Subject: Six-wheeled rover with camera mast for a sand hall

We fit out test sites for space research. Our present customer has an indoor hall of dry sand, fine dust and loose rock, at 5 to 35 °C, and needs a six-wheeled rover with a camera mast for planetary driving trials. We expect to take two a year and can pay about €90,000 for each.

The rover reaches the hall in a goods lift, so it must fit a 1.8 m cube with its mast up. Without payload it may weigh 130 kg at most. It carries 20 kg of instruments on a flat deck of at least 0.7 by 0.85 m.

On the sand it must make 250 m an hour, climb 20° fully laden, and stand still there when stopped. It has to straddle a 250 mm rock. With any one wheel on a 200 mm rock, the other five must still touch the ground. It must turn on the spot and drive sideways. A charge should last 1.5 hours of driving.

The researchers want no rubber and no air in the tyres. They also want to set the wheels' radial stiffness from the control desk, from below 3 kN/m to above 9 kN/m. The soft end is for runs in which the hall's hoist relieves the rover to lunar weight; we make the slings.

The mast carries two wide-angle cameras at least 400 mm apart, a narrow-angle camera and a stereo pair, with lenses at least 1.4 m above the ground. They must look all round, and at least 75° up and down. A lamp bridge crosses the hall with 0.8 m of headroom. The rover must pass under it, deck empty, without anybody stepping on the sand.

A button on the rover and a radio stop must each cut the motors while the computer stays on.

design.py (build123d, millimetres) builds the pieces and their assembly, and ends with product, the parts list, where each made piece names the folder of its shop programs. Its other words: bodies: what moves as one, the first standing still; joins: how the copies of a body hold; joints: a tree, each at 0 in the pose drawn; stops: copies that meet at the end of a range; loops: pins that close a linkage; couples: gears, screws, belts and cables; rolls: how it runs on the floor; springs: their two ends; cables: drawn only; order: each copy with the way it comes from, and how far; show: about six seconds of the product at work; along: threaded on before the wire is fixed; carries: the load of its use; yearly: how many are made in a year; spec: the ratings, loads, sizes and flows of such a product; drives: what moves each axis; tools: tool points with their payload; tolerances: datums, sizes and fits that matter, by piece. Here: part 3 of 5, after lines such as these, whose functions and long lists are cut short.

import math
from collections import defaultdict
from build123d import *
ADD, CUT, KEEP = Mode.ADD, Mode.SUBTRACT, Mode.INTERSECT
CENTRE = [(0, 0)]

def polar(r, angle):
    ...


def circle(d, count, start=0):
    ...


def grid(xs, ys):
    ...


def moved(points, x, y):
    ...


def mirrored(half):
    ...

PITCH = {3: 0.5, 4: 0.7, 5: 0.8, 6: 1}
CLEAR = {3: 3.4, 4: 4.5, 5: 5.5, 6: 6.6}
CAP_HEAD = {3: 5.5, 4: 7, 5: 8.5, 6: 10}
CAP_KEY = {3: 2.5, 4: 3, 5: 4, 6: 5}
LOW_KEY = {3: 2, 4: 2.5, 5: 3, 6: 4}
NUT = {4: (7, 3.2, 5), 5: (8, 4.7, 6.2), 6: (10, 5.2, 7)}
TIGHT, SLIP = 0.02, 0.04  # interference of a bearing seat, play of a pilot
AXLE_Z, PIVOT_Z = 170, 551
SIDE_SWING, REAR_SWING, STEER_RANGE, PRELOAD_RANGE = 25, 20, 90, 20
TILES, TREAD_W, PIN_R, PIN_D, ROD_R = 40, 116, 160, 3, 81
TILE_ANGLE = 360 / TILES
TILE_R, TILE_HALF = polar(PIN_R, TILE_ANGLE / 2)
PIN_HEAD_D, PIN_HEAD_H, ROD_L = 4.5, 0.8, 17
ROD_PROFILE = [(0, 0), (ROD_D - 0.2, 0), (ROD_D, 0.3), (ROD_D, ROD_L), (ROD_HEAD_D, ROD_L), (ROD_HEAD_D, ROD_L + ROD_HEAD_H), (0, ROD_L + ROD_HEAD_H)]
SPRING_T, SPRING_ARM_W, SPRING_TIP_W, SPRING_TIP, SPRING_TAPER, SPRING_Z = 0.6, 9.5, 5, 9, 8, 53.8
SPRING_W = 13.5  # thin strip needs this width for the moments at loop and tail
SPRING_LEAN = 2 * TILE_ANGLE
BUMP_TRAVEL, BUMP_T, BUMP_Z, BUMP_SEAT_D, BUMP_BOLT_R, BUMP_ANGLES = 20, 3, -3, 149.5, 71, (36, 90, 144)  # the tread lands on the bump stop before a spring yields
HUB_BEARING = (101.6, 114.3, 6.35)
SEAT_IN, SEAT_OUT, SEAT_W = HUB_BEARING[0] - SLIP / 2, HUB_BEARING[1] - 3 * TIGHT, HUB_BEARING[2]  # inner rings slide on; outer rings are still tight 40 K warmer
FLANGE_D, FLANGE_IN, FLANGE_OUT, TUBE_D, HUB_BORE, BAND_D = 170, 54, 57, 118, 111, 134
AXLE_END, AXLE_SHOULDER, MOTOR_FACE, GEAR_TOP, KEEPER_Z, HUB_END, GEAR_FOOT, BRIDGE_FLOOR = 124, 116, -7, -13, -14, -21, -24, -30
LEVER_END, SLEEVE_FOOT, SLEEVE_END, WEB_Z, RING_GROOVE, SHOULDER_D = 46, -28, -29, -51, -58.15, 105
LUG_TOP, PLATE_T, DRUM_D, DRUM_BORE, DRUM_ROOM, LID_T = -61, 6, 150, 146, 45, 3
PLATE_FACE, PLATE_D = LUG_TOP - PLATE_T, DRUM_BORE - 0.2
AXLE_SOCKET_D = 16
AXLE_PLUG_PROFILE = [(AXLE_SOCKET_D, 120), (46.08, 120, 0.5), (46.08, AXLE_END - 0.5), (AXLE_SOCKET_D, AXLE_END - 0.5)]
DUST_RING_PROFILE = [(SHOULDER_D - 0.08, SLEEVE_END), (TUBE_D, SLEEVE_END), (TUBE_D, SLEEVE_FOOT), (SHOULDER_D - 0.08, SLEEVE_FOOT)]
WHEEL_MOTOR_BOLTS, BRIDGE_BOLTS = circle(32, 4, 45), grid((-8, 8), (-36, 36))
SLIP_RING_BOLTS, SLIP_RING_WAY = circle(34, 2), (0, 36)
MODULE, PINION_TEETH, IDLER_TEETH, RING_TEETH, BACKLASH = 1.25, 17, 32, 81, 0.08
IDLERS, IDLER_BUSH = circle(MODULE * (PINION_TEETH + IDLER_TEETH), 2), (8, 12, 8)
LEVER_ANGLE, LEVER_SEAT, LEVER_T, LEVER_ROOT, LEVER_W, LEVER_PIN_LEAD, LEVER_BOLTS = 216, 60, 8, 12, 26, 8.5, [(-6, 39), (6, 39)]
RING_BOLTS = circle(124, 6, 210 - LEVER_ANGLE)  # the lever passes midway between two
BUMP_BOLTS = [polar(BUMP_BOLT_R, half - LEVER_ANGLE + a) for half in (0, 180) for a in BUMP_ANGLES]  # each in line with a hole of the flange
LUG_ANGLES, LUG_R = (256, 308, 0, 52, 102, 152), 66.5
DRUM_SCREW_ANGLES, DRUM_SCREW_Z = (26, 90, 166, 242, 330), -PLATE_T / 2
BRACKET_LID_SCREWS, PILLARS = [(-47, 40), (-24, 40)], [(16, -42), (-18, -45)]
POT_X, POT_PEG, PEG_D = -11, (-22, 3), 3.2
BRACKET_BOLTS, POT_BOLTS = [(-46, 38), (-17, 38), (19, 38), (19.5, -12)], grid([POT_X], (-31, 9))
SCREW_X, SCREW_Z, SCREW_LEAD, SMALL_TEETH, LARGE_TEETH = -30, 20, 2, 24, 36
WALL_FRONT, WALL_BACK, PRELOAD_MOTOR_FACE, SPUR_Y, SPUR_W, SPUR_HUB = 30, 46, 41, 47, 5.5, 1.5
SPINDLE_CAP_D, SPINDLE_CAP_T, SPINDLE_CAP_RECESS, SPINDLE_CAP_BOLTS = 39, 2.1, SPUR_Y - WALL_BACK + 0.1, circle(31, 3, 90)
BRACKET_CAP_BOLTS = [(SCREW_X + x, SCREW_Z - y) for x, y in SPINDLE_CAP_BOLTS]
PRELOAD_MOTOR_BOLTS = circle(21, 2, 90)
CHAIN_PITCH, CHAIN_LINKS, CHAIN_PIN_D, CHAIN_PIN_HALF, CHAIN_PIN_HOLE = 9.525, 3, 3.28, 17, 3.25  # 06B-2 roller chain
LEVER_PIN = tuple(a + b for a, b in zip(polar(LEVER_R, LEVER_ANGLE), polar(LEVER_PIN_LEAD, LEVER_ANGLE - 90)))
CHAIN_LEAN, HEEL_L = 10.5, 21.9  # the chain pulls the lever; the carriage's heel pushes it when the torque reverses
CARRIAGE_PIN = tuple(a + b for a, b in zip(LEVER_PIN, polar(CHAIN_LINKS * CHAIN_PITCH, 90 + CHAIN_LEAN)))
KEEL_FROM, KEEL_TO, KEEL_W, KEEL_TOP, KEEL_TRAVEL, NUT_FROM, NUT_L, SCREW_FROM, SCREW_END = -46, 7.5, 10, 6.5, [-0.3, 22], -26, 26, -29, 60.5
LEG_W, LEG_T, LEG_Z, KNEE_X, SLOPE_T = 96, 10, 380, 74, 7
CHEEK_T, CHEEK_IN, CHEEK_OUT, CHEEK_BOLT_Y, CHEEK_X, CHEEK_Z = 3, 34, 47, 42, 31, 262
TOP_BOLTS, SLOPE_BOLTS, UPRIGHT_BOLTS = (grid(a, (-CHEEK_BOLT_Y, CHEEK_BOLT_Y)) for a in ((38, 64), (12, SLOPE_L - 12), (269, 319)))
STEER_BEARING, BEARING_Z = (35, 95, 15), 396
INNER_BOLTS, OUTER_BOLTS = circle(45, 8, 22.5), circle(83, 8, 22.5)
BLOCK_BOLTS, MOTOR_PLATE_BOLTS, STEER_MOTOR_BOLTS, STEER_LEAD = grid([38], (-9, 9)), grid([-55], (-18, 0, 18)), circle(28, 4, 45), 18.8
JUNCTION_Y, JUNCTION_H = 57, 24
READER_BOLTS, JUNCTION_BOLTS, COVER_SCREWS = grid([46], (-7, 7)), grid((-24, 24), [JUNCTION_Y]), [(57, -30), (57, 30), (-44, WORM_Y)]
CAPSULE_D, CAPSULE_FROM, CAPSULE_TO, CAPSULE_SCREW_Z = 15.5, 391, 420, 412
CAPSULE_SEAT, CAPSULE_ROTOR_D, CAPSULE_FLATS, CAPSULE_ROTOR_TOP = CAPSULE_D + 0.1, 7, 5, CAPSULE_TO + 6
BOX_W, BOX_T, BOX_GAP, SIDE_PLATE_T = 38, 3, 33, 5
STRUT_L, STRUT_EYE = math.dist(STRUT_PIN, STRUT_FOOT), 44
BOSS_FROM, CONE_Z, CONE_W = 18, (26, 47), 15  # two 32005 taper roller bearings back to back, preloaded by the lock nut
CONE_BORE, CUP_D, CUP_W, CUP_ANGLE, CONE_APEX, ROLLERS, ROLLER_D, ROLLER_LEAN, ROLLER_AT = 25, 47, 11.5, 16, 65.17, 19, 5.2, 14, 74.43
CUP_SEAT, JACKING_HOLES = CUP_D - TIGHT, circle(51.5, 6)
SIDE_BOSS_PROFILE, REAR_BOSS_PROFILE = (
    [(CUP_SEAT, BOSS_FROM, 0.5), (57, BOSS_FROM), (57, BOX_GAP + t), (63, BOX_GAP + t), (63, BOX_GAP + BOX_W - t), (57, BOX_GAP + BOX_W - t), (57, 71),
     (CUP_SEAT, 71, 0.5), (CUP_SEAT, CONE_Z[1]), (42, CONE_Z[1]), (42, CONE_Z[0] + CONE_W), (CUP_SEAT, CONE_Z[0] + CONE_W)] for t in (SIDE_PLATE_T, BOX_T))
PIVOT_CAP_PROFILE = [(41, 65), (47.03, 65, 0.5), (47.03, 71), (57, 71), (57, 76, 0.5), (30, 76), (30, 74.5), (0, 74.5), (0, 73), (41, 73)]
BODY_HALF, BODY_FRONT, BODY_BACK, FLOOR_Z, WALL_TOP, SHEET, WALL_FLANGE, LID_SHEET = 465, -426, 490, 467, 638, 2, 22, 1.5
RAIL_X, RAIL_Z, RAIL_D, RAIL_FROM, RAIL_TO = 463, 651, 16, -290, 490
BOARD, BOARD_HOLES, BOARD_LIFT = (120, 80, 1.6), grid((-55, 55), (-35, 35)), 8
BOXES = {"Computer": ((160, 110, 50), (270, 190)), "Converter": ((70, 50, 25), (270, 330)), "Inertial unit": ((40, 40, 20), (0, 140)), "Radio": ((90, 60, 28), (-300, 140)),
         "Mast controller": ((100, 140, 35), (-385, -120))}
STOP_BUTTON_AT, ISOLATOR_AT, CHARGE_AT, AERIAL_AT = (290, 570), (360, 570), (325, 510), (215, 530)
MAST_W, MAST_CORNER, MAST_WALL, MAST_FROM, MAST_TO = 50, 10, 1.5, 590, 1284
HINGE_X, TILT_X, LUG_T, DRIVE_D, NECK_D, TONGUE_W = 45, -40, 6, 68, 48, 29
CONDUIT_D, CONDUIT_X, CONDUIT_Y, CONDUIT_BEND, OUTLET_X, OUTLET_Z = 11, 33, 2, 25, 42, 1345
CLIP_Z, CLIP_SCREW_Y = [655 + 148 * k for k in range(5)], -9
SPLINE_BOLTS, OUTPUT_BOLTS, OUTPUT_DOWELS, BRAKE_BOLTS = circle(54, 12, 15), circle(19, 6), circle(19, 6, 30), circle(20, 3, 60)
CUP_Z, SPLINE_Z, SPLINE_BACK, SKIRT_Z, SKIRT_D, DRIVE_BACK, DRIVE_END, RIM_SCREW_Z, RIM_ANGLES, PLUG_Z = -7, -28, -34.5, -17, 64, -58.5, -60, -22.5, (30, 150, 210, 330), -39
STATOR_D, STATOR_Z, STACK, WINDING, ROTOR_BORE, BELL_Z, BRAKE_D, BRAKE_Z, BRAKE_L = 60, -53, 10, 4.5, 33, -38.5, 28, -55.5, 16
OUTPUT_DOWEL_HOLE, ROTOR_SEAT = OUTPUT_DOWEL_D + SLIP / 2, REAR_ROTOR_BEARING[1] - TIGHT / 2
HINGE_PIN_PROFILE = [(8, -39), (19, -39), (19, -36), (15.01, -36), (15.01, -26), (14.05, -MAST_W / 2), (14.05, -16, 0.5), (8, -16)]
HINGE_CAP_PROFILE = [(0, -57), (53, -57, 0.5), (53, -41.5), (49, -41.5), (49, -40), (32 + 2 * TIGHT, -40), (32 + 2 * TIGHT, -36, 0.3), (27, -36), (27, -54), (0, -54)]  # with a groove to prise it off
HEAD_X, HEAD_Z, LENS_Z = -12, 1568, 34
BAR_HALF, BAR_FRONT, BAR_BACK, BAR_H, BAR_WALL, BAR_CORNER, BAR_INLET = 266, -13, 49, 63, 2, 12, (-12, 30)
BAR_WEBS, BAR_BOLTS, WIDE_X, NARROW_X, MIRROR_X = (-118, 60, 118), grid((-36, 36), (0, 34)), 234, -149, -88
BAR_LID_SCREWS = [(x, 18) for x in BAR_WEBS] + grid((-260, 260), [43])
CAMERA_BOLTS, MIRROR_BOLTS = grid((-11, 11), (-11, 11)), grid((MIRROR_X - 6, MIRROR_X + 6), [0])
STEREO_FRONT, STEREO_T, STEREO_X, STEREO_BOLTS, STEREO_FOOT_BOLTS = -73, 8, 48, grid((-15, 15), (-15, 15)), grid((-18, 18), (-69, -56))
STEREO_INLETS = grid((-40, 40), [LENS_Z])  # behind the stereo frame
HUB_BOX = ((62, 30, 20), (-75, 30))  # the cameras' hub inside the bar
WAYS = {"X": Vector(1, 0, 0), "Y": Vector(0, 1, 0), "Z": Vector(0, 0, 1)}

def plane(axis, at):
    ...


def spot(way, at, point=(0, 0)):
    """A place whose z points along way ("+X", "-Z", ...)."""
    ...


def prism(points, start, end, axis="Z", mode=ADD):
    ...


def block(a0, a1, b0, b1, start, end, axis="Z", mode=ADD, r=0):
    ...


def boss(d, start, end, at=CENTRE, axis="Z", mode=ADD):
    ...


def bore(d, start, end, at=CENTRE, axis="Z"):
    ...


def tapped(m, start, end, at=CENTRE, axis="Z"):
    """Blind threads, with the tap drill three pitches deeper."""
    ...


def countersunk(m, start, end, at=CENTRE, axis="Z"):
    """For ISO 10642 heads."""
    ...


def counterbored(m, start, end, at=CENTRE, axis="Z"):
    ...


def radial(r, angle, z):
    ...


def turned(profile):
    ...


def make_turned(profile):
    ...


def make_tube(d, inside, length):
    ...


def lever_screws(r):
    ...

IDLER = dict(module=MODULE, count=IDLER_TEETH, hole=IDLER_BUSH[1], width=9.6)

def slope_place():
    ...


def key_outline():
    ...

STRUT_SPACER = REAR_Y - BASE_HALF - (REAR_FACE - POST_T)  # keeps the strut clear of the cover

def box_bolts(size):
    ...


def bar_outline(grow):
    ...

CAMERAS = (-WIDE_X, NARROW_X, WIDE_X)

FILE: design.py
def make_camera_bar():
    inside = BAR_FRONT + BAR_WALL
    with BuildPart() as bar:
        prism(bar_outline(0), 0, BAR_H)
        with BuildSketch(plane("Z", BAR_WALL)) as rooms:
            Polygon(*bar_outline(-BAR_WALL), align=None)
            with Locations(*[(x, 18) for x in BAR_WEBS]):
                Rectangle(7, 70, mode=CUT)
            with Locations(*grid((-BAR_HALF, BAR_HALF), [BAR_BACK])):
                Rectangle(28, 28, rotation=45, mode=CUT)
            fillet(rooms.vertices(), 8.2)
        extrude(amount=BAR_H, mode=CUT)
        for x in BAR_WEBS:
            block(x - 4, x + 4, BAR_FRONT - 2, BAR_FRONT, 0, BAR_H)
            block(x - 4, x + 4, 24, 38, BAR_H - 20, BAR_H, mode=CUT)  # cable ways
        for x in CAMERAS:
            bore(20.5, BAR_FRONT, inside, [(x, LENS_Z)], "Y")
            bore(CLEAR[3], BAR_FRONT, inside, moved(CAMERA_BOLTS, x, LENS_Z), "Y")
        for a, b in ((124, 160), (164, 200), (204, 252)):
            for side in (-1, 1):
                block(side * a, side * b, BAR_FRONT + 5, BAR_BACK - 5, 0, 0.5, mode=CUT, r=8.5)  # recessed panels underneath
        tapped(3, BAR_H, BAR_H - 7, BAR_LID_SCREWS)
        bore(CLEAR[4], 0, BAR_WALL, BAR_BOLTS)
        bore(CLEAR[3], 0, BAR_WALL, MIRROR_BOLTS)
        bore(CLEAR[4], 0, BAR_WALL, moved(box_bolts(HUB_BOX[0]), *HUB_BOX[1]))
        bore(10, 0, 0.9, mirrored([(182, 18), (228, 18)]))  # spot faces
        bore(11, BAR_FRONT, inside, STEREO_INLETS, "Y")
        bore(11, BAR_BACK - BAR_WALL, BAR_BACK, [BAR_INLET], "Y")
    return bar.part


def make_bar_lid():
    with BuildPart() as lid:
        prism(bar_outline(3), 0, SHEET)
        bore(CLEAR[3], 0, SHEET, BAR_LID_SCREWS)
    return lid.part


HOOD_PROFILE = [(21, 0), (52, 0), (52, 4), (48, 4), (48, 12), (45, 12), (45, 22, 0.5), (41, 22), (41, 14), (38, 14), (38, 2), (21, 2)]


def make_lens_hood():
    with BuildPart() as hood:
        turned(HOOD_PROFILE)
        bore(CLEAR[3], 0, 2, CAMERA_BOLTS)
    return hood.part


def make_stereo_frame():
    back = STEREO_FRONT + STEREO_T
    with BuildPart() as frame:
        block(-69, 69, 7, 64, STEREO_FRONT, back, "Y", r=3)
        block(-30, 30, STEREO_FRONT, -50, 0, 9)
        block(-20, 20, 13, 57, STEREO_FRONT, back, "Y", CUT, r=6.5)
        for x in (-STEREO_X, STEREO_X):
            bore(30.5, STEREO_FRONT, back, [(x, LENS_Z)], "Y")
            countersunk(3, STEREO_FRONT, back, moved(STEREO_BOLTS, x, LENS_Z), "Y")
        tapped(4, 0, 8.5, STEREO_FOOT_BOLTS[::2])
        bore(4, 0, 9, STEREO_FOOT_BOLTS[1::2])
    return frame.part


def make_mirror_block():
    with BuildPart() as holder:
        block(MIRROR_X - 12, MIRROR_X + 12, BAR_FRONT, 7, -12, 0, r=2)
        block(MIRROR_X - 9, MIRROR_X + 9, BAR_FRONT + 2, 5, -16, -12, r=2)  # its polished underside shows the cameras the deck
        tapped(3, 0, -8, MIRROR_BOLTS)
    return holder.part


# ---- Plain turned and sawn pieces
def make_hub_rod():
    """Pressed flush into its flange from between the rows. Its head keeps the spring's loop on"""
    return make_turned(ROD_PROFILE)


def make_axle_plug():
    return make_turned(AXLE_PLUG_PROFILE)


def make_dust_ring():
    return make_turned(DUST_RING_PROFILE)


def make_side_bogie_boss():
    return make_turned(SIDE_BOSS_PROFILE)


def make_rear_bogie_boss():
    return make_turned(REAR_BOSS_PROFILE)


def make_pivot_cap():
    with BuildPart() as cap:
        turned(PIVOT_CAP_PROFILE)
        bore(3, 71, 76, JACKING_HOLES)  # screws in these threads push it off
    return cap.part


def make_hinge_pin():
    return make_turned(HINGE_PIN_PROFILE)


def make_hinge_cap():
    return make_turned(HINGE_CAP_PROFILE)


def make_bogie_spacer():
    return make_tube(12, 7, BOX_W - 2 * BOX_T)


def make_strut_tube():
    return make_tube(17, 13, STRUT_L - 2 * STRUT_EYE)


def make_strut_spacer():
    return make_tube(12, 5.5, STRUT_SPACER)


def make_deck_rail():
    return make_tube(RAIL_D, RAIL_D - 2, RAIL_TO - RAIL_FROM)


# ---- Bought parts
def hexagon(across, start, end, mode=ADD):
    prism(circle(across / math.cos(math.pi / 6), 6), start, end, mode=mode)


def make_screw(kind, m, length):
    with BuildPart() as screw:
        boss(m, -length, 0)
        if kind == "Cap":
            boss(CAP_HEAD[m], 0, m)
            hexagon(CAP_KEY[m], 0.45 * m, m, CUT)
        elif kind == "Button":
            d = min(1.9 * m, 10.5)
            turned([(0, 0), (d, 0), (d, 0.17 * m), (0.55 * d, 0.55 * m), (0, 0.55 * m)])
            hexagon(LOW_KEY[m], 0.22 * m, m, CUT)
        elif kind == "Countersunk":
            turned([(0, 0), (2.24 * m, 0), (m, -0.62 * m), (0, -0.62 * m)])
            hexagon(LOW_KEY[m], -0.44 * m, 0, CUT)
        elif kind == "Set":
            hexagon(m / 2, -0.39 * m, 0, CUT)
        else:
            turned([(0, 0), (1.93 * m, 0), (1.93 * m, 0.75 * m, 0.8), (0, 0.75 * m)])
            hexagon(0.7 * m, 0.3 * m, m, CUT)
    return screw.part


def make_nut(m, across, height, collar=0):
    with BuildPart() as nut:
        hexagon(across, 0, height)
        if collar:
            boss(across - 0.6, height, collar)
        bore(m, 0, max(height, collar))
    return nut.part


def make_idler_bush():
    """As the fitting mandrel sizes it."""
    d, outside, length = IDLER_BUSH
    return make_turned([(d + SLIP, 0, 0.4), (outside + 2 * TIGHT, 0, 0.4), (outside + 2 * TIGHT, length, 0.4), (d + SLIP, length, 0.4)])


def make_dowel(d, length):
    with BuildPart() as dowel:
        boss(d, 0, length)
    return dowel.part


def make_inner_ring(d, outside, width):
    return make_tube(d + 0.32 * (outside - d), d, width)


def make_outer_ring(d, outside, width):
    return make_tube(outside, d + 0.32 * (outside - d) + 0.5, width)


def make_hub_bearing(outer):
    d, outside, width = HUB_BEARING
    seat_d, land, ridge = (outside, d + 8.5, d + 10.04) if outer else (d, d + 4, d + 10)
    foot = (ridge - land) / 3 + 0.5
    return make_turned([(seat_d, 0), (land, 0), (land, width / 2 - foot), (ridge, width / 2 - 0.5), (ridge, width / 2 + 0.5), (land, width / 2 + foot), (land, width), (seat_d, width)])


def make_pivot_bearing_outer_ring():
    slope, upright = math.tan(math.radians(CUP_ANGLE)), (Align.CENTER, Align.CENTER, Align.MIN)
    with BuildPart() as ring:
        boss(CUP_D, 0, CUP_W)
        fillet(ring.edges().filter_by(GeomType.CIRCLE).sort_by(Axis.Z)[0], 0.6)
        Cone(0.04 + CONE_APEX * slope, 0.04 + (CUP_W + CONE_APEX) * slope, CUP_W, align=upright, mode=CUT)
    return ring.part


def make_pivot_bearing_inner_ring():
    """With its rollers and cage."""
    taper, slope, lean = (math.tan(math.radians(a)) for a in (CUP_ANGLE - ROLLER_LEAN, 2 * ROLLER_LEAN - CUP_ANGLE, ROLLER_LEAN))
    long, low, high = (share * CONE_W for share in (0.68, 0.13, 0.81))
    small, large = ((z + CONE_APEX) * slope + 0.05 for z in (low, high))
    cage, flare, wall, rib = (CONE_BORE + CUP_D) / 4 + 0.2 * ROLLER_D, 0.41 * CONE_W * lean, 0.12 * ROLLER_D, 0.35 * ROLLER_D
    with BuildPart() as ring:
        with Locations((0, 0, (low + high) / 2)):
            Cone(cage - flare, cage + flare, 0.82 * CONE_W)
            Cone(cage - flare - wall, cage + flare - wall, 0.82 * CONE_W, mode=CUT)
        with Locations(*[Rot(0, 0, 360 * k / ROLLERS) * Pos(0, 0, -CONE_APEX) * Rot(0, ROLLER_LEAN, 0) * Pos(0, 0, ROLLER_AT) for k in range(ROLLERS)]):
            Cone((ROLLER_AT - long / 2) * taper, (ROLLER_AT + long / 2) * taper, long)
        turned([(CONE_BORE, 0), (2 * (small + wall), 0), (2 * (small + wall), low), (2 * small, low), (2 * large, high), (2 * (large + rib), high), (2 * (large + rib), CONE_W), (CONE_BORE, CONE_W)])
        fillet(ring.edges().filter_by(GeomType.CIRCLE).group_by(Axis.Z)[-1].sort_by(SortBy.RADIUS)[0], 0.6)
    return ring.part


def make_pivot_seal():
    """The air side is at z = 0."""
    r, room, width = 15, 8.5, 7
    case = [(0.93, 0), (1, 0.1), (1, 0.9), (0.93, 1), (0.76, 1), (0.72, 0.95), (0.72, 0.28)]
    lip = [(0.3, 0.28), (0.25, 0.42), (0.3, 0.56), (0.3, 0.76), (0.36, 0.8), (0.36, 0.88), (0.3, 0.95), (0.23, 0.95), (0, 0.72), (0.205, 0.28), (0.22, 0)]
    with BuildPart() as seal:
        with BuildSketch(Plane.XZ):
            with BuildLine():
                Polyline(*[(r + a * room, b * width) for a, b in case], *[(r + a * width, b * width) for a, b in lip], close=True)
            make_face()
            with Locations((r + 0.34 * width, 0.66 * width)):
                Circle(0.07 * width)  # garter spring
        revolve(axis=Axis.Z)
    return seal.part


def make_steering_bearing(outer):
    d, outside, width = STEER_BEARING
    with BuildPart() as ring:
        boss(outside if outer else 65.5, 0, width)
        bore(66 if outer else d, 0, width)
        if outer:
            counterbored(4, 0, width, OUTER_BOLTS)
        else:
            bore(4, 0, width, INNER_BOLTS)
    return ring.part


def make_lip_seal(d, outside, width):
    return make_turned([(outside, 0), (outside, width), (d + 3, width), (d, width / 3), (d + 1.4, width / 3), (d + 4, width - 1), (outside - 2, width - 1), (outside - 2, 0)])


def make_gear_motor(steps, pilot, shaft, m, bolts):
    """steps: diameter and length of gearbox, motor and encoder or brake, down from the face at z = 0."""
    with BuildPart() as motor:
        z = 0
        for d, length in steps:
            boss(d, z, z := z - length)
        boss(pilot[0], 0, pilot[1])
        bore(shaft + 0.2, -5, pilot[1])
        bore(m, -7, 0, bolts)
    return motor.part


def make_motor_shaft(d, length, key=0, keyed=0, pin=0):
    """With a key of length keyed, or a cross hole at pin."""
    with BuildPart() as shaft:
        journal = d + TIGHT / 2 if key else d  # keyed shaft ends are k6
        turned([(0, -5), (journal, -5), (journal, length, 0.4), (0, length)])
        if key:
            block(0, (d + key) / 2 - 0.2, -key / 2, key / 2, length - keyed - 1, length - 1)
        else:
            bore(2.6, -d, d, [(0, pin)], "X")
    return shaft.part


def make_slip_ring():
    with BuildPart() as stator:
        boss(42, 0, 2.5)
        boss(22, 0, 26)
        bore(8.2, 20, 26)
        bore(CLEAR[3], 0, 2.5, SLIP_RING_BOLTS)
    return stator.part


def make_steering_slip_ring():
    with BuildPart() as capsule:
        boss(CAPSULE_D, CAPSULE_FROM, CAPSULE_TO)
        bore(CAPSULE_ROTOR_D + 0.2, CAPSULE_TO - 5, CAPSULE_TO)
    return capsule.part


def make_steering_slip_ring_rotor():
    with BuildPart() as rotor:
        boss(CAPSULE_ROTOR_D, CAPSULE_TO - 5, CAPSULE_ROTOR_TOP)
        for side in (-1, 1):
            block(side * CAPSULE_FLATS / 2, side * CAPSULE_ROTOR_D, -CAPSULE_ROTOR_D, CAPSULE_ROTOR_D, CAPSULE_TO, CAPSULE_ROTOR_TOP, mode=CUT)
    return rotor.part


def make_ball_screw():
    with BuildPart() as screw:
        turned([(0, SCREW_FROM), (12, SCREW_FROM, 0.5), (12, WALL_FRONT), (10, WALL_FRONT), (10, SPUR_Y - 15), (6, SPUR_Y - 15), (6, SCREW_END, 0.5), (0, SCREW_END)])
        add(make_spindle_key(), mode=CUT)
    return screw.part


def make_spindle_key():
    with BuildPart() as key:
        block(1.8, 3.8, -1, 1, SPUR_Y + 0.2, SPUR_Y + 5.2)
    return key.part


def make_chain():
    pins = [(0, k * CHAIN_PITCH) for k in range(CHAIN_LINKS + 1)]
    with BuildPart() as chain:
        boss(6.35, -10.6, 10.6, pins[1:-1])
        for side in (-1, 1):
            boss(6.35, side * 0.9, side * 9.4, pins[::CHAIN_LINKS])
        for k in range(CHAIN_LINKS):
            with BuildSketch(*[plane("Z", z) for z in ((-10.6, -0.6, 9.4) if k % 2 else (-9.4, -2.1, 0.9, 8.2))]):
                with Locations((0, (k + 0.5) * CHAIN_PITCH)):
                    SlotCenterToCenter(CHAIN_PITCH, 8.2, rotation=90)
            extrude(amount=1.2)
        bore(CHAIN_PIN_D + 0.07, -11, 11, pins[::CHAIN_LINKS])
    return chain.part


def make_potentiometer():
    y, z = POT_PEG
    with BuildPart() as pot:
        block(POT_X - 4, POT_X + 4, -35, 13, 0, 5.5)
        block(y - 3, y + 25, z - 1.7, z + 1.7, POT_X - 4, POT_X, "X", CUT)
        bore(3, 0, 5, POT_BOLTS)
    return pot.part


def make_pillar():
    with BuildPart() as pillar:
        hexagon(5.5, 0, DRUM_ROOM)
        boss(3, -6, 0)
        bore(3, DRUM_ROOM - 7, DRUM_ROOM)
    return pillar.part


def make_key():
    with BuildPart() as key:
        extrude(key_outline(), 6)
    return key.part


def make_circlip():
    with BuildPart() as clip:
        boss(24, 0, 1.2)
        block(-5, 5, 9, 13.5, 0, 1.2)
        bore(19, 0, 1.2)
        block(-1, 1, 0, 14, 0, 1.2, mode=CUT)
    return clip.part


def make_retaining_ring():
    with BuildPart() as ring:
        boss(108.6, 0, 1)
        bore(99.2, 0, 1)
        block(-2, 2, 0, 60, 0, 1, mode=CUT)
    return ring.part


def make_encoder_reader():
    with BuildPart() as reader:
        block(32.5, 50, -11, 11, 0, 7)
        bore(CLEAR[3], 0, 7, READER_BOLTS)
    return reader.part


def make_junction():
    with BuildPart() as junction:
        block(-28, 28, -8, 8, 0, 3)
        block(-19, 19, -8, 8, 0, JUNCTION_H)
        bore(CLEAR[3], 0, 3, [(x, 0) for x, _ in JUNCTION_BOLTS])
    return junction.part


def make_grommet(wall):
    return make_turned([(7.5, -wall - 1.5), (14, -wall - 1.5), (14, -wall), (11, -wall), (11, 0), (14, 0), (14, 1.5), (7.5, 1.5)])


def make_lock_nut():
    with BuildPart() as nut:
        boss(38, 0, 7)
        bore(25, 0, 7)
        with PolarLocations(19, 4):
            Box(4, 5, 14, mode=CUT)
    return nut.part


def make_box(size, bolted=True):
    with BuildPart() as box:
        block(-size[0] / 2, size[0] / 2, -size[1] / 2, size[1] / 2, 0, size[2], r=4)
        block(-12, 12, -size[1] / 2 - 6, 0, size[2] - 14, size[2] - 4)  # socket
        if bolted:
            bore(4, 0, 8, box_bolts(size))
    return box.part


def make_standoff():
    return make_tube(4.2, 3, BOARD_LIFT)


def make_circular_spline():
    with BuildPart() as ring:
        boss(60, SPLINE_BACK, SPLINE_Z)
        bore(43.3, SPLINE_BACK, SPLINE_Z)
        bore(3.5, SPLINE_BACK, SPLINE_Z, SPLINE_BOLTS)
    return ring.part


def make_flexspline():
    with BuildPart() as cup:
        turned([(10, CUP_Z), (27, CUP_Z), (27, CUP_Z - 0.3), (42.9, CUP_Z - 0.3, 1), (42.9, SPLINE_BACK), (41.5, SPLINE_BACK), (41.5, CUP_Z - 1, 0.6), (27, CUP_Z - 1), (27, CUP_Z - 3), (10, CUP_Z - 3)])
        bore(CLEAR[4], CUP_Z - 3, CUP_Z, OUTPUT_BOLTS)
        bore(OUTPUT_DOWEL_HOLE, CUP_Z - 3, CUP_Z, OUTPUT_DOWELS)
    return cup.part


def make_wave_generator():
    with BuildPart() as plug:
        boss(41.1, SPLINE_BACK + 0.3, SPLINE_Z)
        boss(16, SPLINE_Z, SPLINE_Z + 6)
        bore(6, SPLINE_BACK, SPLINE_Z + 6)
        bore(3, 0, 8, [(0, SPLINE_Z + 3)], "X")
    return plug.part


def make_mast_stator():
    top = STATOR_Z + STACK + WINDING
    with BuildPart() as stator:
        boss(STATOR_D, STATOR_Z, STATOR_Z + STACK)
        boss(56.4, STATOR_Z - WINDING, top)
        boss(47, top, top + 2.5)  # Hall sensor board
        bore(43, DRIVE_BACK, 0)
    return stator.part


def make_mast_brake():
    with BuildPart() as brake:
        boss(BRAKE_D, 0, BRAKE_L)
        bore(9.2, 0, BRAKE_L)
        bore(3, 0, 7, BRAKE_BOLTS)
    return brake.part


def make_mast_brake_hub():
    with BuildPart() as hub:
        boss(9, 1, BRAKE_L)
        bore(6, 1, BRAKE_L)
        block(2.53, 3.5, -2, 2, 1, BRAKE_L)
    return hub.part


def make_drive_plug():
    r = DRIVE_D / 2
    with BuildPart() as plug:
        boss(9, DRIVE_BACK, -26, [(r + 4.6, 0)])
        boss(15, r, r + 14, [(0, -28)], "X")
        boss(6.5 + 2 * TIGHT, r - 3.5, r + 4, [(0, PLUG_Z)], "X")
    return plug.part


def make_axle_connector():
    with BuildPart() as connector:
        boss(AXLE_SOCKET_D + 2 * TIGHT, 118, AXLE_END - 0.5)
        block(-9.5, 9.5, -9.5, 20, AXLE_END - 0.5, AXLE_END + 13, r=4)
    return connector.part


def make_conduit_clip():
    with BuildPart() as clip:
        boss(CONDUIT_D + 1.6, -2, 2, [(CONDUIT_X, CONDUIT_Y)])
        block(MAST_W / 2, MAST_W / 2 + 2.2, -13, CONDUIT_Y + 2, -8, 8)
        bore(CONDUIT_D, -8, 8, [(CONDUIT_X, CONDUIT_Y)])
        bore(3.2, 0, 30, [(CLIP_SCREW_Y, 0)], "X")
    return clip.part


def make_camera(side, depth, lens, bolts):
    with BuildPart() as camera:
        block(-side / 2, side / 2, -side / 2, side / 2, -depth, 0, r=2)
        turned([(0, 0), *lens])
        bore(3, -7, 0, bolts)
    return camera.part


def make_panel_part(thread, front, behind):
    """A switch, socket or aerial for one panel hole; front is its turned outline before the panel."""
    return make_turned([(0, -behind), (thread - 2, -behind), (thread - 2, -12), (thread, -12), (thread, 0), *front])


def make_aerial():
    with BuildPart() as aerial:
        add(make_panel_part(16, [(22, 0), (22, 22, 2), (0, 22)], 16))
        boss(10, 0, 95, [(0, 14)], "Y")
    return aerial.part


# ---- List of pieces
AL, AL_SHEET, AL_PROFILE = "aluminium 6061-T6", "aluminium 5052-H32", "aluminium 6063-T6"
WHITE, GREY, DARK, RED, ORANGE = "white paint", "#bfbfbf paint", "#4b4b4b paint", "#f00a0a paint", "#ff7a50 paint"
ANODISED = "grey anodised aluminium"
MADE = {
    (AL, ANODISED): ["Axle", "Idler bridge", "Driven hub", "Slotted hub", "Drum", "Drum lid", "Worm block", "Motor can", "Left rear post", "Right rear post",
                     "Left outrigger", "Right outrigger", "Strut tube", "Drive neck", "Drive housing", "Drive cover", "Pan ring", "Hinge cap", "Mast base", "Mast fork",
                     "Mast sleeve", "Tilt link", "Tilt cap", "Stereo frame", "Mirror block"],
    (AL, WHITE): ["Leg top", "Leg slope", "Rear leg upright", "Leg cheek A", "Leg cheek B", "Steering flange", "Steering base", "Motor plate", "Pivot cap", "Rear bogie boss", "Strut eye", "Strut spacer",
                  "Side bogie stop", "Rear bogie stop", "Deck post", "Deck spacer", "Camera bar"],
    (AL, "aluminium"): ["Pivot block", "Deck block", "Mast block", "Wall post", "Bogie spacer"],
    (AL, DARK): ["Leg upright", "Lens hood"], (AL, RED): ["Side bogie boss", "Toe block"], (AL, ORANGE): ["Head bracket", "Head platform"],
    ("aluminium 7075-T6", ANODISED): ["Hub sleeve", "Preload plate", "Preload bracket", "Spindle cap", "Output hub"],
    (AL_SHEET, WHITE): ["Gusset", "Gusset angle A", "Gusset angle B", "Rear bogie plate", "Rear top chord", "Rear bottom chord", "Left wall", "Right wall", "Front wall", "Rear wall", "Doubler",
                        "Floor", "Lid", "Lower deck", "Front deck", "Rear deck", "Lower edging", "Front edging", "Bar lid"],
    (AL_SHEET, RED): ["Side bogie plate", "Side top chord", "Side bottom chord"],
    (AL_SHEET, "aluminium"): ["Bulkhead", "Rear beam", "Board tray", "Battery strap", "Battery stop", "Bump stop"],
    (AL_PROFILE, "white anodised aluminium"): ["Tile"], (AL_PROFILE, WHITE): ["Deck bearer", "Deck rib", "Deck rail"], (AL_PROFILE, ANODISED): ["Mast tube", "Conduit"],
    ("stainless steel 420", "#93aac4 steel"): ["Leaf spring"],
    ("stainless steel 304", "stainless steel"): ["Hub rod", "Tile pin", "Bearing keeper"],
    ("stainless steel 303", "stainless steel"): ["Steering shaft", "Rotor shaft", "Hinge pin", "Preload pinion"],
    ("stainless steel 420", "stainless steel"): ["Wheel pinion", "Idler gear", "Ring gear", "Worm", "Pivot stub"], ("alloy steel 42CrMo4", "zinc steel"): ["Preload lever", "Carriage"],
    ("phosphor bronze", "bronze"): ["Worm wheel", "Preload gear"],
    ("felt", "grey felt"): ["Slot shutter"], ("foam", "black rubber"): ["Battery pad"], ("acetal (POM)", "grey plastic"): ["Axle plug"], ("PTFE", "white plastic"): ["Dust ring"],
    ("PA12", "#4b4b4b plastic"): [f"Steering cover {row} {side}" for row in ("front", "middle", "rear") for side in ("left", "right")],
    ("PA12", "white plastic"): ["Slip ring stay"],
    ("FR4", "green"): ["Driver board", "Power board"]}
PIECES = {name: {"folder": name.lower().replace(" ", "_"), "material": material, "finish": finish} for (material, finish), names in MADE.items() for name in names}
PIECES["Rear leg upright"]["folder"] = "leg_upright"
PIECES["Tile pin"]["set"] = True


def bought(title, material, finish, grams):
    for name, mass in grams.items():
        PIECES[name] = {"bought": title, "material": material, "finish": finish, "grams": mass}


def threads(name, d, start, end, at=CENTRE, pitch=None, male=False):
    PIECES[name].setdefault("threads", []).extend({"male": male, "d": d, "pitch": pitch or PITCH[d], "from": [*p, start], "to": [*p, end]} for p in at)


def bearing(name, title, grams):
    bought(title, "bearing steel", "ground steel", {f"{name} outer ring": 0.6 * grams, f"{name} inner ring": 0.4 * grams})


bearing("Hub bearing", "thin section bearing 101.6 x 114.3 x 6.35, four-point, 7.5 kN", 80)

bearing("Steering bearing", "crossed roller bearing RU66 with screw holes, 35 x 95 x 15", 620)
bearing("Drive bearing", "crossed roller bearing RB2508, 25 x 41 x 8", 50)
bearing("Spindle bearing", "double axial angular contact ball bearing 6 x 24 x 15, 8.5 kN", 30)
bearing("Worm bearing", "angular contact ball bearing 7900 A, 10 x 22 x 6, 30 degrees, C0 1.45 kN", 10)
bought("taper roller bearing 32005, 25 x 47 x 15", "bearing steel", "ground steel", {"Pivot bearing outer ring": 36, "Pivot bearing inner ring": 74})
bearing("Hinge bearing", "BEARING 6002", 30)
bearing("Front rotor bearing", "miniature ball bearing MR84, 4 x 8 x 3", 0.6)
bearing("Rear rotor bearing", "miniature ball bearing MR104, 4 x 10 x 3", 1)
bought("planetary gear motor 42 mm, 24 V, 22 rpm, 7 N m, 1.3 A, encoder, holding brake", "steel and zinc", "steel", {"Wheel motor": 680, "Wheel motor shaft": 10})
bought("planetary gear motor 36 mm, 24 V, 120 rpm, 1.6 N m, 1.4 A, encoder", "steel and zinc", GREY, {"Steering motor": 290, "Steering motor shaft": 6})
bought("planetary gear motor 28 mm, 24 V, 48 rpm, 0.4 N m, 0.3 A, holding brake", "steel and zinc", "steel", {"Preload motor": 190, "Preload motor shaft": 4})
bought("frameless brushless motor, stator 60 x 10, rotor bore 33, 24 V, 0.5 N m at 5.5 A, with Hall sensors", "steel and copper", "steel", {"Mast stator": 140, "Mast rotor": 54})
bought("permanent-magnet holding brake 28 x 16, 0.4 N m, 24 V, on without power", "steel", "blackened steel", {"Mast brake": 50, "Mast brake hub": 5})
bought("strain wave reducer, high-torque cup set 17, 120 to 1, 51 N m average, 70 N m peak, with pin holes", "alloy steel", "bright steel", {"Circular spline": 65, "Flexspline": 30, "Wave generator": 50})
bought("ball screw and nut 12 x 2, thread 59 long, 6 kN", "bearing steel", "ground steel", {"Ball screw": 45, "Ball nut": 45})
bought("roller chain 06B-2, duplex, 3 pitches", "steel", "blackened steel", {"Preload chain": 28})
bought("capsule slip ring 22 mm, 12 ways, 2 A", "ABS", "black plastic", {"Slip ring": 20, "Slip ring rotor": 3})
bought("capsule slip ring 15.5 x 29, 18 ways, 2 A, gold contacts, rotor with flats, sleeved leads", "aluminium", "black paint", {"Steering slip ring": 12, "Steering slip ring rotor": 2})
bought("linear slide potentiometer 10 k, 25 mm, side peg", "ABS", "blue plastic", {"Potentiometer": 4, "Potentiometer plunger": 0.1})
bought("absolute magnetic encoder ring 64, bore 20", "aluminium", "dark grey steel", {"Steering encoder ring": 50})
bought("absolute magnetic encoder reader, 5 V", "ABS", "black plastic", {"Steering encoder reader": 8})
bought("magnetic encoder ring 32, bore 29", "ferrite", "dark grey steel", {"Drive encoder ring": 2})
bought("ring-shaped absolute encoder reader 36, 5 V", "FR4", "green plastic", {"Drive encoder reader": 1})
bought("Hall angle sensor, 14 mm barrel, 5 V", "ABS", "black plastic", {"Bogie angle sensor": 5})
bought("rotary shaft seal 104 x 114.3 x 3, PTFE lip", "PTFE", "black plastic", {"Hub seal": 6})
bought("rotary shaft seal 95 x 110 x 6, PTFE lip", "PTFE", "black plastic", {"Steering seal": 14})
bought("rotary shaft seal 28 x 35 x 3, PTFE lip", "PTFE", "black plastic", {"Drive seal": 1.5})
bought("rotary shaft seal 30 x 47 x 7, type A, nbr", "rubber", "black rubber", {"Pivot seal": 16})
bought("sintered bronze bush 8 x 12 x 8", "sintered bronze SINT-A50, oil-soaked", "bronze", {"Idler bush": 3.3})
bought("hardened dowel pin 8 m6 x 24, steel, ISO 8734", "steel", "ground steel", {"Idler pin": 9.5})
bought("hardened dowel pin 6 m6 x 20, steel, ISO 8734", "steel", "ground steel", {"Mount dowel": 4.4})
bought("hardened dowel pin 6 m6 x 18, steel, ISO 8734", "steel", "ground steel", {"Fold stop pin": 4})
bought("hardened dowel pin 3 m6 x 24, steel, ISO 8734", "steel", "ground steel", {"Output dowel": 1.3})
bought("hardened pin of a 06B-3 chain, 3.28 x 34", "steel", "ground steel", {"Chain pin": 2.3})
bought("coiled spring pin 2.5 x 10, ISO 8750", "spring steel", "blackened steel", {"Worm pin": 0.3})
bought("cable bush, PTFE tube 5.5 x 4 x 24", "PTFE", "white plastic", {"Axle bush": 0.6})
bought("hexagon standoff M3 x 45, male and female", "aluminium", "aluminium", {"Pillar": 3})
bought("parallel key DIN 6885 A 6 x 6 x 16", "steel C45", "steel", {"Parallel key": 4})
bought("parallel key DIN 6885 B 2 x 2 x 5", "steel C45", "steel", {"Spindle key": 0.2})
bought("shaft circlip DIN 471 20 x 1.2, groove 19 x 1.3", "spring steel", "blackened steel", {"Circlip": 1.3})
bought("spiral retaining ring for a 101.6 shaft, groove 99.2 x 1.15", "spring steel", "blackened steel", {"Retaining ring": 11})
bought("bearing lock nut KM5, M25 x 1.5, self-locking", "stainless steel", "steel", {"Lock nut": 25})
bought("keyed plug and socket block, 3 mm pitch, 20 ways, 5 A, crimp contacts", "PA6", "black plastic", {"Junction": 18})
bought("keyed angled plug and socket, size M16, 14 ways, 3 A, crimp contacts", "PA6", "grey plastic", {"Axle connector": 20})
bought("keyed angled plug and socket with backshell, 15 ways: 3 of 10 A, 12 for signals", "aluminium", GREY, {"Drive connector": 10})
bought("rubber grommet 7.5 x 11, for 1.6 mm", "rubber EPDM", "black rubber", {"Cover grommet": 0.5})
bought("rubber grommet 7.5 x 11, for 1.5 mm", "rubber EPDM", "light grey rubber", {"Mast grommet": 0.5})
bought("rubber grommet 7.5 x 11, for 2 mm", "rubber EPDM", "light grey rubber", {"Wall grommet": 0.5})
bought("rubber grommet 7.5 x 11, for 4 mm", "rubber EPDM", "black rubber", {"Pivot grommet": 0.6})
bought("P-clip 11 mm, nylon, one screw", "PA6", "black plastic", {"Conduit clip": 1})
bought("lithium iron phosphate battery 24 V 20 Ah, 40 A, with protection board, thermistor and fuse", "ABS", "black plastic", {"Battery": 4800})
bought("fanless computer 12 V 25 W with CAN, four USB 3 ports and 24 V digital inputs", "aluminium", "black paint", {"Computer": 900})
bought("powered USB 3 hub, 7 ports, 12 V in, 5 V 3 A out", "aluminium", "black paint", {"Camera hub": 45})
bought("three-axis brushless servo drive 24 V, 3 x 10 A, CAN, with Hall and SSI encoder inputs and a brake output for each axis", "aluminium", "black paint", {"Mast controller": 450})
bought("DC converter 24 V to 12 V and 5 V, 60 W", "aluminium", "aluminium", {"Converter": 150})
bought("inertial measurement unit 5 V", "aluminium", "orange paint", {"Inertial unit": 50})
bought("radio link 12 V 3 W with remote stop contact", "aluminium", "black paint", {"Radio": 160})
bought("mushroom emergency stop switch for a 22 mm hole, latching, 2 NC, 24 V 5 A", "PA6", "red plastic", {"Stop button": 56, "Stop button nut": 4})
bought("battery isolator switch 22 mm, 48 V 50 A", "PA6", "black plastic", {"Isolator": 60, "Isolator nut": 4})
bought("circular charging socket 16 mm, 2 poles, 10 A, with screw cap", "zinc", "nickel", {"Charge socket": 20, "Charge socket nut": 3})
bought("bulkhead aerial 2.4 GHz, angled", "ABS", "black plastic", {"Aerial": 25, "Aerial nut": 3})
bought("camera 29 x 29 with wide-angle lens, 20 mm across, USB, 5 V 2 W", "aluminium", "black paint", {"Camera": 55})
bought("camera 29 x 29 with narrow-angle lens, 20 mm across, focal length 25 mm, USB, 5 V 2 W", "aluminium", "black paint", {"Narrow camera": 55})
bought("navigation camera 38 x 38 with lens, USB, 5 V 2 W", "aluminium", GREY, {"Stereo camera": 80})
PIECES.update({"Magnet": {"bought": "MAGNET 6x2"}, "Standoff": {"bought": "STANDOFF M3x8"}, "Clinch nut": {"bought": "CLINCH M4"}, **{f"Nut M{m}": {"bought": f"ISO10511 M{m}"} for m in NUT}})
PIECES["Circlip"]["flexible"] = PIECES["Retaining ring"]["flexible"] = PIECES["Conduit clip"]["flexible"] = True
threads("Wheel motor", 4, 0, -7, WHEEL_MOTOR_BOLTS)
threads("Steering motor", 3, 0, -7, STEER_MOTOR_BOLTS)
threads("Preload motor", 3, 0, -7, PRELOAD_MOTOR_BOLTS)
threads("Mast brake", 3, 0, 7, BRAKE_BOLTS)
threads("Steering bearing inner ring", 4, 0, STEER_BEARING[2], INNER_BOLTS)
threads("Ball screw", 6, SCREW_END, SPUR_Y + SPUR_W - 0.5, male=True)
threads("Potentiometer", 3, 0, 5, POT_BOLTS)
threads("Pillar", 3, 0, -6, male=True)
threads("Pillar", 3, DRUM_ROOM, DRUM_ROOM - 7)
threads("Lock nut", 25, 0, 7, pitch=1.5)
threads("Camera", 3, 0, -7, CAMERA_BOLTS)
threads("Narrow camera", 3, 0, -7, CAMERA_BOLTS)
threads("Stereo camera", 3, 0, -7, STEREO_BOLTS)
PIECES["Wave generator"]["threads"] = [{"male": False, "d": 3, "pitch": PITCH[3], "from": [8, 0, SPLINE_Z + 3], "to": [3, 0, SPLINE_Z + 3]}]
PANEL_PARTS = {"Stop button": (22, STOP_BUTTON_AT), "Isolator": (22, ISOLATOR_AT), "Charge socket": (16, CHARGE_AT), "Aerial": (16, AERIAL_AT)}
for part, (size, _) in PANEL_PARTS.items():
    threads(part, size, 0, -12, pitch=1, male=True)
    threads(f"{part} nut", size, 0, 5, pitch=1)
for part, (size, _) in {**BOXES, "Camera hub": HUB_BOX}.items():
    threads(part, 4, 0, 8, box_bolts(size))


# ---- Assembly: where each copy sits, what it moves with, and the way it comes in
PLACES, BODIES = defaultdict(list), defaultdict(list, {"body": []})
JOINS, GROUPS, JOINTS, COUPLES, LOOPS, STOPS, DRIVES, SPRINGS, CABLES, TREADS, WHEELS = ([] for _ in range(11))
STANDARDS = {"Cap": "ISO4762 M", "Button": "ISO7380 M", "Countersunk": "ISO10642 M", "Set": "ISO4026 M", "Tapping": "TAPPING "}
HERE = Location()


class Group:
    """What is put together on one bench, in a frame of its own."""

    def __init__(self, name, frame, body):
        self.name, self.frame, self.body, self.steps = name, frame, body, []

    def aside(self, name, place=HERE, body=None):
        return Group(f"{self.name} {name}", self.frame * place, body or self.body)

    def point(self, point):
        return [round(v, 3) for v in (self.frame * Pos(*point)).position]

    def way(self, way):
        way = WAYS[way[1]] * int(way[0] + "1") if isinstance(way, str) else way
        return [round(v, 4) for v in (self.frame * Pos(*way)).position - self.frame.position]

    def copy(self, piece, place=HERE, body=None, **joins):
        PLACES[piece].append(self.frame * place)
        name = f"{piece}-{len(PLACES[piece])}"
        BODIES[body or self.body].append(name)
        JOINS.extend([name, other, kind] for kind, others in joins.items() for other in ([others] if isinstance(others, str) else others))
        return name

    def put(self, names, way=None, travel=40):
        route = {} if way is None else {"path": [self.way(move) for move in way]} if isinstance(way, list) else {"from": self.way(way), "travel": travel}
        self.steps.append({"put": list(names), **route})
        return names

    def fit(self, piece, place=HERE, way=None, travel=40, body=None, **joins):
        return self.put([self.copy(piece, place, body, **joins)], way, travel)[0]

    def mount(self, group, way, travel=40):
        GROUPS.append({"group": group.name, "steps": group.steps})
        self.put([f"@{group.name}"], way, travel)

    def bearing(self, name, place, way, travel, outer, inner):
        """outer, inner: each ring's body, and the piece that it is pressed to, if any."""
        rings = [self.copy(f"{name} {ring} ring", place, body, press=seats) for ring, (body, *seats) in (("outer", outer), ("inner", inner))]
        return self.put(rings, way, travel)

    def motor(self, name, place, rotor, way=None, travel=40, turn=0):
        return self.put([self.copy(name, place), self.copy(f"{name} shaft", place * Rot(0, 0, turn), rotor)], way, travel)

    def screws_at(self, kind, m, length, places, body=None):
        piece = f"{kind} screw {'' if kind == 'Tapping' else 'M'}{m}x{length}"
        PIECES[piece] = {"bought": f"{STANDARDS[kind]}{m}x{length}", "material": "stainless steel"}  # A4-80, with threadlocker where there is no lock nut
        self.put([self.copy(piece, place, body) for place in places], places[0].z_axis.direction, length + 2)

    def screws(self, kind, m, length, way, face, at=CENTRE, body=None):
        self.screws_at(kind, m, length, [spot(way, face, p) for p in at], body)

    def nuts(self, m, way, face, at):
        self.put([self.copy(f"Nut M{m}", spot(way, face, p)) for p in at], way, 10)

    def joint(self, name, on, moves, at, axis, span=None, kind="hinge"):
        JOINTS.append({"name": name, "type": kind, "on": on, "moves": moves, "at": self.point(at), "axis": self.way(axis), **({"range": span} if span else {})})

    def run(self, *points, body=None):
        """A stretch of cable: points as (x, y, z, heading)."""
        return [[body or self.body, self.point(p[:3]), self.way(p[3])] for p in points]


def cable(d, through, finish="light grey rubber"):
    CABLES.append({"d": d, "finish": finish, "through": through})


def couple(follows, drive, ratio, *between, **more):
    COUPLES.append({"follows": follows, "drive": drive, "ratio": ratio, "between": list(between), **more})


def drive(joint, motor, rated, peak, speed, brake=False):
    DRIVES.append({"joint": joint, "by": motor, "rated": rated, "peak": peak, "speed": speed, "brake": brake})


def fit_tread(g, tag, hubs):
    wheel, rows = f"wheel {tag}", []
    stations = [Rot(0, 0, TILE_ANGLE * (k - 0.5)) for k in range(TILES)]
    for flip, way, (hub, body) in zip((0, 180), ("-Z", "+Z"), hubs):
        roots = [station * Rot(0, flip, 0) * Rot(0, 0, -SPRING_LEAN) * Pos(0, ROD_R) for station in stations]
        rows.append([g.fit("Leaf spring", root * Pos(0, 0, SPRING_Z), way, SPRING_W + 2, body) for root in roots])
        for root in roots:
            g.fit("Hub rod", root * spot("-Z", FLANGE_OUT), way, ROD_L + 2, body, press=hub)
    for half in (0, 180):
        g.fit("Bump stop", Rot(0, 0, half - LEVER_ANGLE) * Pos(0, 0, BUMP_Z), (*polar(1, half + 90 - LEVER_ANGLE), 0), PIN_R + 10, wheel)
    g.screws("Cap", 4, 10, "+Z", BUMP_Z + BUMP_T, BUMP_BOLTS, wheel)
    for spring, root, station in zip(rows[1], roots, stations):  # the inboard row bends as the preload changes
        SPRINGS.append({"copy": spring, "from": [hubs[1][1], g.point((root * Pos(0, 0, SPRING_Z - 2)).position)], "to": [wheel, g.point((station * Pos(0, PIN_R, 2 - SPRING_Z)).position)]})
    tiles = [g.copy("Tile", station * Rot(0, 0, TILE_ANGLE / 2) * Pos(0, TILE_R), wheel) for station in stations]
    for k, tile in enumerate(tiles):
        g.put([tile], (*polar(1, 90 + TILE_ANGLE * k), 0), 40)
    for station, tile in zip(stations, tiles):
        g.fit("Tile pin", station * Pos(0, PIN_R), "+Z", 200, wheel, stake=tile)
    TREADS.append([f"drive {tag}", *tiles])


def build_preload(wheel, tag, lever):
    half, screw, pinion, slide, chain = (f"{name} {tag}" for name in ("hub half", "preload screw", "preload pinion", "carriage", "chain"))
    g = wheel.aside("preload", Pos(0, 0, PLATE_FACE) * Rot(0, 180, 0), half)
    along = lambda y, x=SCREW_X: spot("+Y", y, (x, SCREW_Z))
    mesh = Rot(0, 0, 180 / LARGE_TEETH)
    unit = g.aside("drive")
    bracket = unit.fit("Preload bracket")
    motor = unit.motor("Preload motor", along(PRELOAD_MOTOR_FACE, 0), pinion, "-Y", 60)
    unit.screws("Countersunk", 3, 10, "+Y", WALL_BACK, moved(PRELOAD_MOTOR_BOLTS, 0, SCREW_Z))
    unit.bearing("Spindle bearing", along(SPUR_Y - 15), "+Y", 20, (half, bracket), (screw,))
    unit.fit("Spindle cap", along(WALL_BACK), "+Y", 10)
    unit.screws("Countersunk", 3, 8, "+Y", WALL_BACK + SPINDLE_CAP_T, BRACKET_CAP_BOLTS)
    runner = g.aside("carriage", body=slide)
    carriage = runner.fit("Carriage")
    spindle, nut = runner.put([runner.copy("Ball screw", along(0) * mesh, screw), runner.copy("Ball nut", along(NUT_FROM), press=carriage)], "-Y", 110)
    unit.mount(runner, "-Y")
    unit.fit("Spindle key", along(0) * mesh, "+X", 5, screw, press=spindle)
    gear = unit.fit("Preload gear", along(SPUR_Y) * mesh, "+Y", 15, screw)
    unit.fit("Nut M6", along(SPUR_Y + SPUR_W), "+Y", 10, screw)
    small = unit.fit("Preload pinion", along(SPUR_Y, 0), "+Y", 15, pinion, press=motor[1])
    plate = g.fit("Preload plate")
    g.mount(unit, "+Z", 20)
    g.screws("Countersunk", 5, 12, "-Z", -PLATE_T, BRACKET_BOLTS)
    g.put([g.copy("Potentiometer"), g.copy("Potentiometer plunger", spot("-X", POT_X - 0.25, POT_PEG), slide)], [(6.5, 0, 0), (0, -90, 0)])
    g.screws("Countersunk", 3, 10, "-Z", -PLATE_T, POT_BOLTS)
    g.put([g.copy("Pillar", Pos(*p)) for p in PILLARS], "+Z", 10)
    wheel.mount(g, "-Z", 50)
    g.steps = wheel.steps
    g.screws("Countersunk", 5, 16, "+Z", 0, [polar(LUG_R, a) for a in LUG_ANGLES])
    g.fit("Preload chain", Pos(*LEVER_PIN, SCREW_Z) * Rot(0, 0, CHAIN_LEAN), "-X", body=chain)
    g.fit("Chain pin", Pos(*CARRIAGE_PIN, SCREW_Z - CHAIN_PIN_HALF), "+Z", body=slide, press=carriage)  # the holes' mouths are punched over both pins
    g.fit("Chain pin", Pos(*LEVER_PIN, SCREW_Z - CHAIN_PIN_HALF), "+Z", body=f"wheel {tag}", press=lever)
    g.fit("Drum", HERE, "+Z", 60)
    for angle in DRUM_SCREW_ANGLES:
        g.screws_at("Button", 3, 8, [radial(DRUM_D / 2, angle, DRUM_SCREW_Z)])
    g.fit("Drum lid", HERE, "+Z", 10)
    g.screws("Countersunk", 3, 8, "+Z", DRUM_ROOM + LID_T, BRACKET_LID_SCREWS + PILLARS)
    g.joint(f"preload {tag}", f"wheel {tag}", half, (0, 0, -24), "+Z", [0, PRELOAD_RANGE])
    g.joint(slide, half, slide, (SCREW_X, NUT_FROM + NUT_L / 2, SCREW_Z), "+Y", KEEL_TRAVEL, "slide")
    g.joint(chain, slide, chain, (*CARRIAGE_PIN, SCREW_Z), "+Z")  # the taut chain swings as one link
    g.joint(screw, half, screw, (SCREW_X, 40, SCREW_Z), "+Y")
    g.joint(pinion, half, pinion, (0, 40, SCREW_Z), "+Y")
    STOPS.extend({"joint": slide, "at": end, "between": [carriage, plate]} for end in KEEL_TRAVEL)
    LOOPS.append({"between": [chain, f"wheel {tag}"], "at": g.point((*LEVER_PIN, SCREW_Z)), "axis": g.way("+Z")})
    couple(screw, slide, -360 / SCREW_LEAD, spindle, nut, unit=True)
    couple(pinion, screw, -LARGE_TEETH / SMALL_TEETH, small, gear)
    # The preload sets the wheel from 2.5 kN/m, for lunar weight, to over 10 kN/m, for the laden rover on Earth
    drive(f"preload {tag}", motor, 75, 83, 1, brake=True)
    cable(1.6, g.run((0, -2, 0, "+Z"), (0, -8, 4, "-Y"), (0, -36, 4, "-Y"), (0, -42, 11, "+Z"), (0, -33, 17, "+Y")), "red rubber")
    cable(1.6, g.run((-1, 1, 0, "+Z"), (POT_X + 4, 4, 4, "-X")), "blue rubber")


def build_wheel(corner, tag):
    leg, wheel, half, rotor = (f"{name} {tag}" for name in ("leg", "wheel", "hub half", "wheel pinion"))
    g = corner.aside("wheel", spot("+X", 0, (0, AXLE_Z)), leg)
    axle = g.fit("Axle")
    motor = g.motor("Wheel motor", spot("-Z", MOTOR_FACE), rotor, "+Z", 150)
    g.screws("Countersunk", 4, 12, "-Z", GEAR_TOP, WHEEL_MOTOR_BOLTS)
    g.fit("Axle connector", HERE, "+Z", 10, press=g.fit("Axle plug", HERE, "+Z", 10, press=axle))  # the connector screws in
    pinion = g.fit("Wheel pinion", Pos(0, 0, GEAR_FOOT + 0.5), "-Z", 15, rotor, press=motor[1])
    driven = g.aside("driven hub", body=wheel)  # bearings are pressed in by their outer rings, on the bench
    hub = driven.fit("Driven hub")
    for z, way in ((AXLE_SHOULDER - SEAT_W, "+Z"), (GEAR_TOP, "-Z")):
        driven.bearing("Hub bearing", Pos(0, 0, z), way, 20, (wheel, hub), (leg,))
    driven.fit("Hub seal", Pos(0, 0, AXLE_SHOULDER), "+Z", 10, press=hub)
    g.mount(driven, "-Z", 150)
    g.put([g.copy("Idler pin", Pos(*p, BRIDGE_FLOOR), press=axle) for p in IDLERS], "-Z", 20)
    g.fit("Bearing keeper", HERE, "-Z", 25)
    idlers = []
    for k, p in enumerate(IDLERS):
        bushed = g.aside(f"idler {k + 1}", Pos(*p, GEAR_FOOT + 0.2) * Rot(0, 0, (1 - k) * 180 / IDLER_TEETH), f"idler {k + 1} {tag}")
        idlers.append(bushed.fit("Idler gear"))
        bushed.fit("Idler bush", Pos(0, 0, (IDLER["width"] - IDLER_BUSH[2]) / 2), "+Z", 15, press=idlers[k])
        g.mount(bushed, "-Z", 20)
    g.fit("Idler bridge", HERE, "-Z", 25)
    g.screws("Cap", 4, 25, "-Z", BRIDGE_FLOOR, BRIDGE_BOLTS)
    g.fit("Axle bush", Pos(*SLIP_RING_WAY, BRIDGE_FLOOR), "-Z", 30, press=axle)
    g.put([g.copy("Slip ring", spot("-Z", BRIDGE_FLOOR)), g.copy("Slip ring rotor", Pos(0, 0, PLATE_FACE), half)], "-Z")
    g.screws("Cap", 3, 8, "-Z", BRIDGE_FLOOR - 2.5, SLIP_RING_BOLTS)
    ring, sleeve = g.fit("Ring gear", HERE, "-Z", 60, wheel), g.fit("Hub sleeve", HERE, "-Z", 50, wheel)
    g.screws("Countersunk", 4, 12, "-Z", SLEEVE_FOOT, RING_BOLTS, wheel)
    g.fit("Dust ring", HERE, "-Z", 45, wheel, press=sleeve)
    outward, turn = (*polar(1, 180 - LEVER_ANGLE), 0), Rot(0, 0, 180 - LEVER_ANGLE)
    lever = g.fit("Preload lever", turn, outward, 30, wheel)
    g.screws_at("Cap", 4, 16, lever_screws(LEVER_SEAT + LEVER_ROOT), wheel)
    free = g.aside("slotted hub", body=half)
    slotted = free.fit("Slotted hub")
    for z, way in ((SLEEVE_END - SEAT_W, "+Z"), (-FLANGE_OUT, "-Z")):
        free.bearing("Hub bearing", Pos(0, 0, z), way, 20, (half, slotted), (wheel,))
    g.mount(free, "-Z", 80)
    g.fit("Retaining ring", Pos(0, 0, RING_GROOVE + 0.1), "-Z", 15, wheel, snap=sleeve)
    g.fit("Slot shutter", turn * Pos(0, 0, WEB_Z), outward, 30, wheel, glue=lever)
    g.joint(f"drive {tag}", leg, wheel, (0, 0, 0), "+Z")
    g.joint(rotor, leg, rotor, (0, 0, MOTOR_FACE), "+Z")
    for k, (idler, p) in enumerate(zip(idlers, IDLERS), 1):
        g.joint(f"idler {k} {tag}", leg, f"idler {k} {tag}", (*p, (GEAR_TOP + GEAR_FOOT) / 2), "+Z")
        couple(f"idler {k} {tag}", f"drive {tag}", RING_TEETH / IDLER_TEETH, idler, ring)
    couple(rotor, f"idler 1 {tag}", -IDLER_TEETH / PINION_TEETH, pinion, idlers[0])
    drive(f"drive {tag}", motor, 28, 43, 27.5, brake=True)
    build_preload(g, tag, lever)
    fit_tread(g, tag, [(hub, wheel), (slotted, half)])
    cable(2.5, g.run((0, -2, 118, "-Z"), (0, -2, 107, "-Z")), "black rubber")
    cable(2, g.run((0, 2, 118, "-Z"), (0, 9, 111.5, "+Y"), (0, 19, 107, (0, 1, -2)), (0, 27, 98, (0, 1, -1)), (0, 31, 80, "-Z"), (*SLIP_RING_WAY, 0, "-Z"), (*SLIP_RING_WAY, -32, "-Z"), (0, 26, -41, "-Y"), (0, 11, -41, "-Y")), "black rubber")
    return g


def build_leg(corner, tag):
    g = corner.aside("leg", body=f"leg {tag}")
    g.fit("Leg top")
    g.put([g.copy("Leg cheek A"), g.copy("Leg cheek B")], "-Z", 20)
    g.screws("Cap", 4, 12, "-Z", LEG_Z - CHEEK_T, TOP_BOLTS)
    g.fit("Leg slope", slope_place(), (1, 0, 1), 20)
    g.screws_at("Cap", 4, 10, [slope_place() * spot("-Z", -CHEEK_T, p) for p in SLOPE_BOLTS])
    g.fit("Rear leg upright" if "rear" in tag else "Leg upright", HERE, "+X", 20)
    g.screws("Cap", 4, 12, "-X", AXLE_END - CHEEK_T, [(y, z) for z, y in UPRIGHT_BOLTS])
    return g
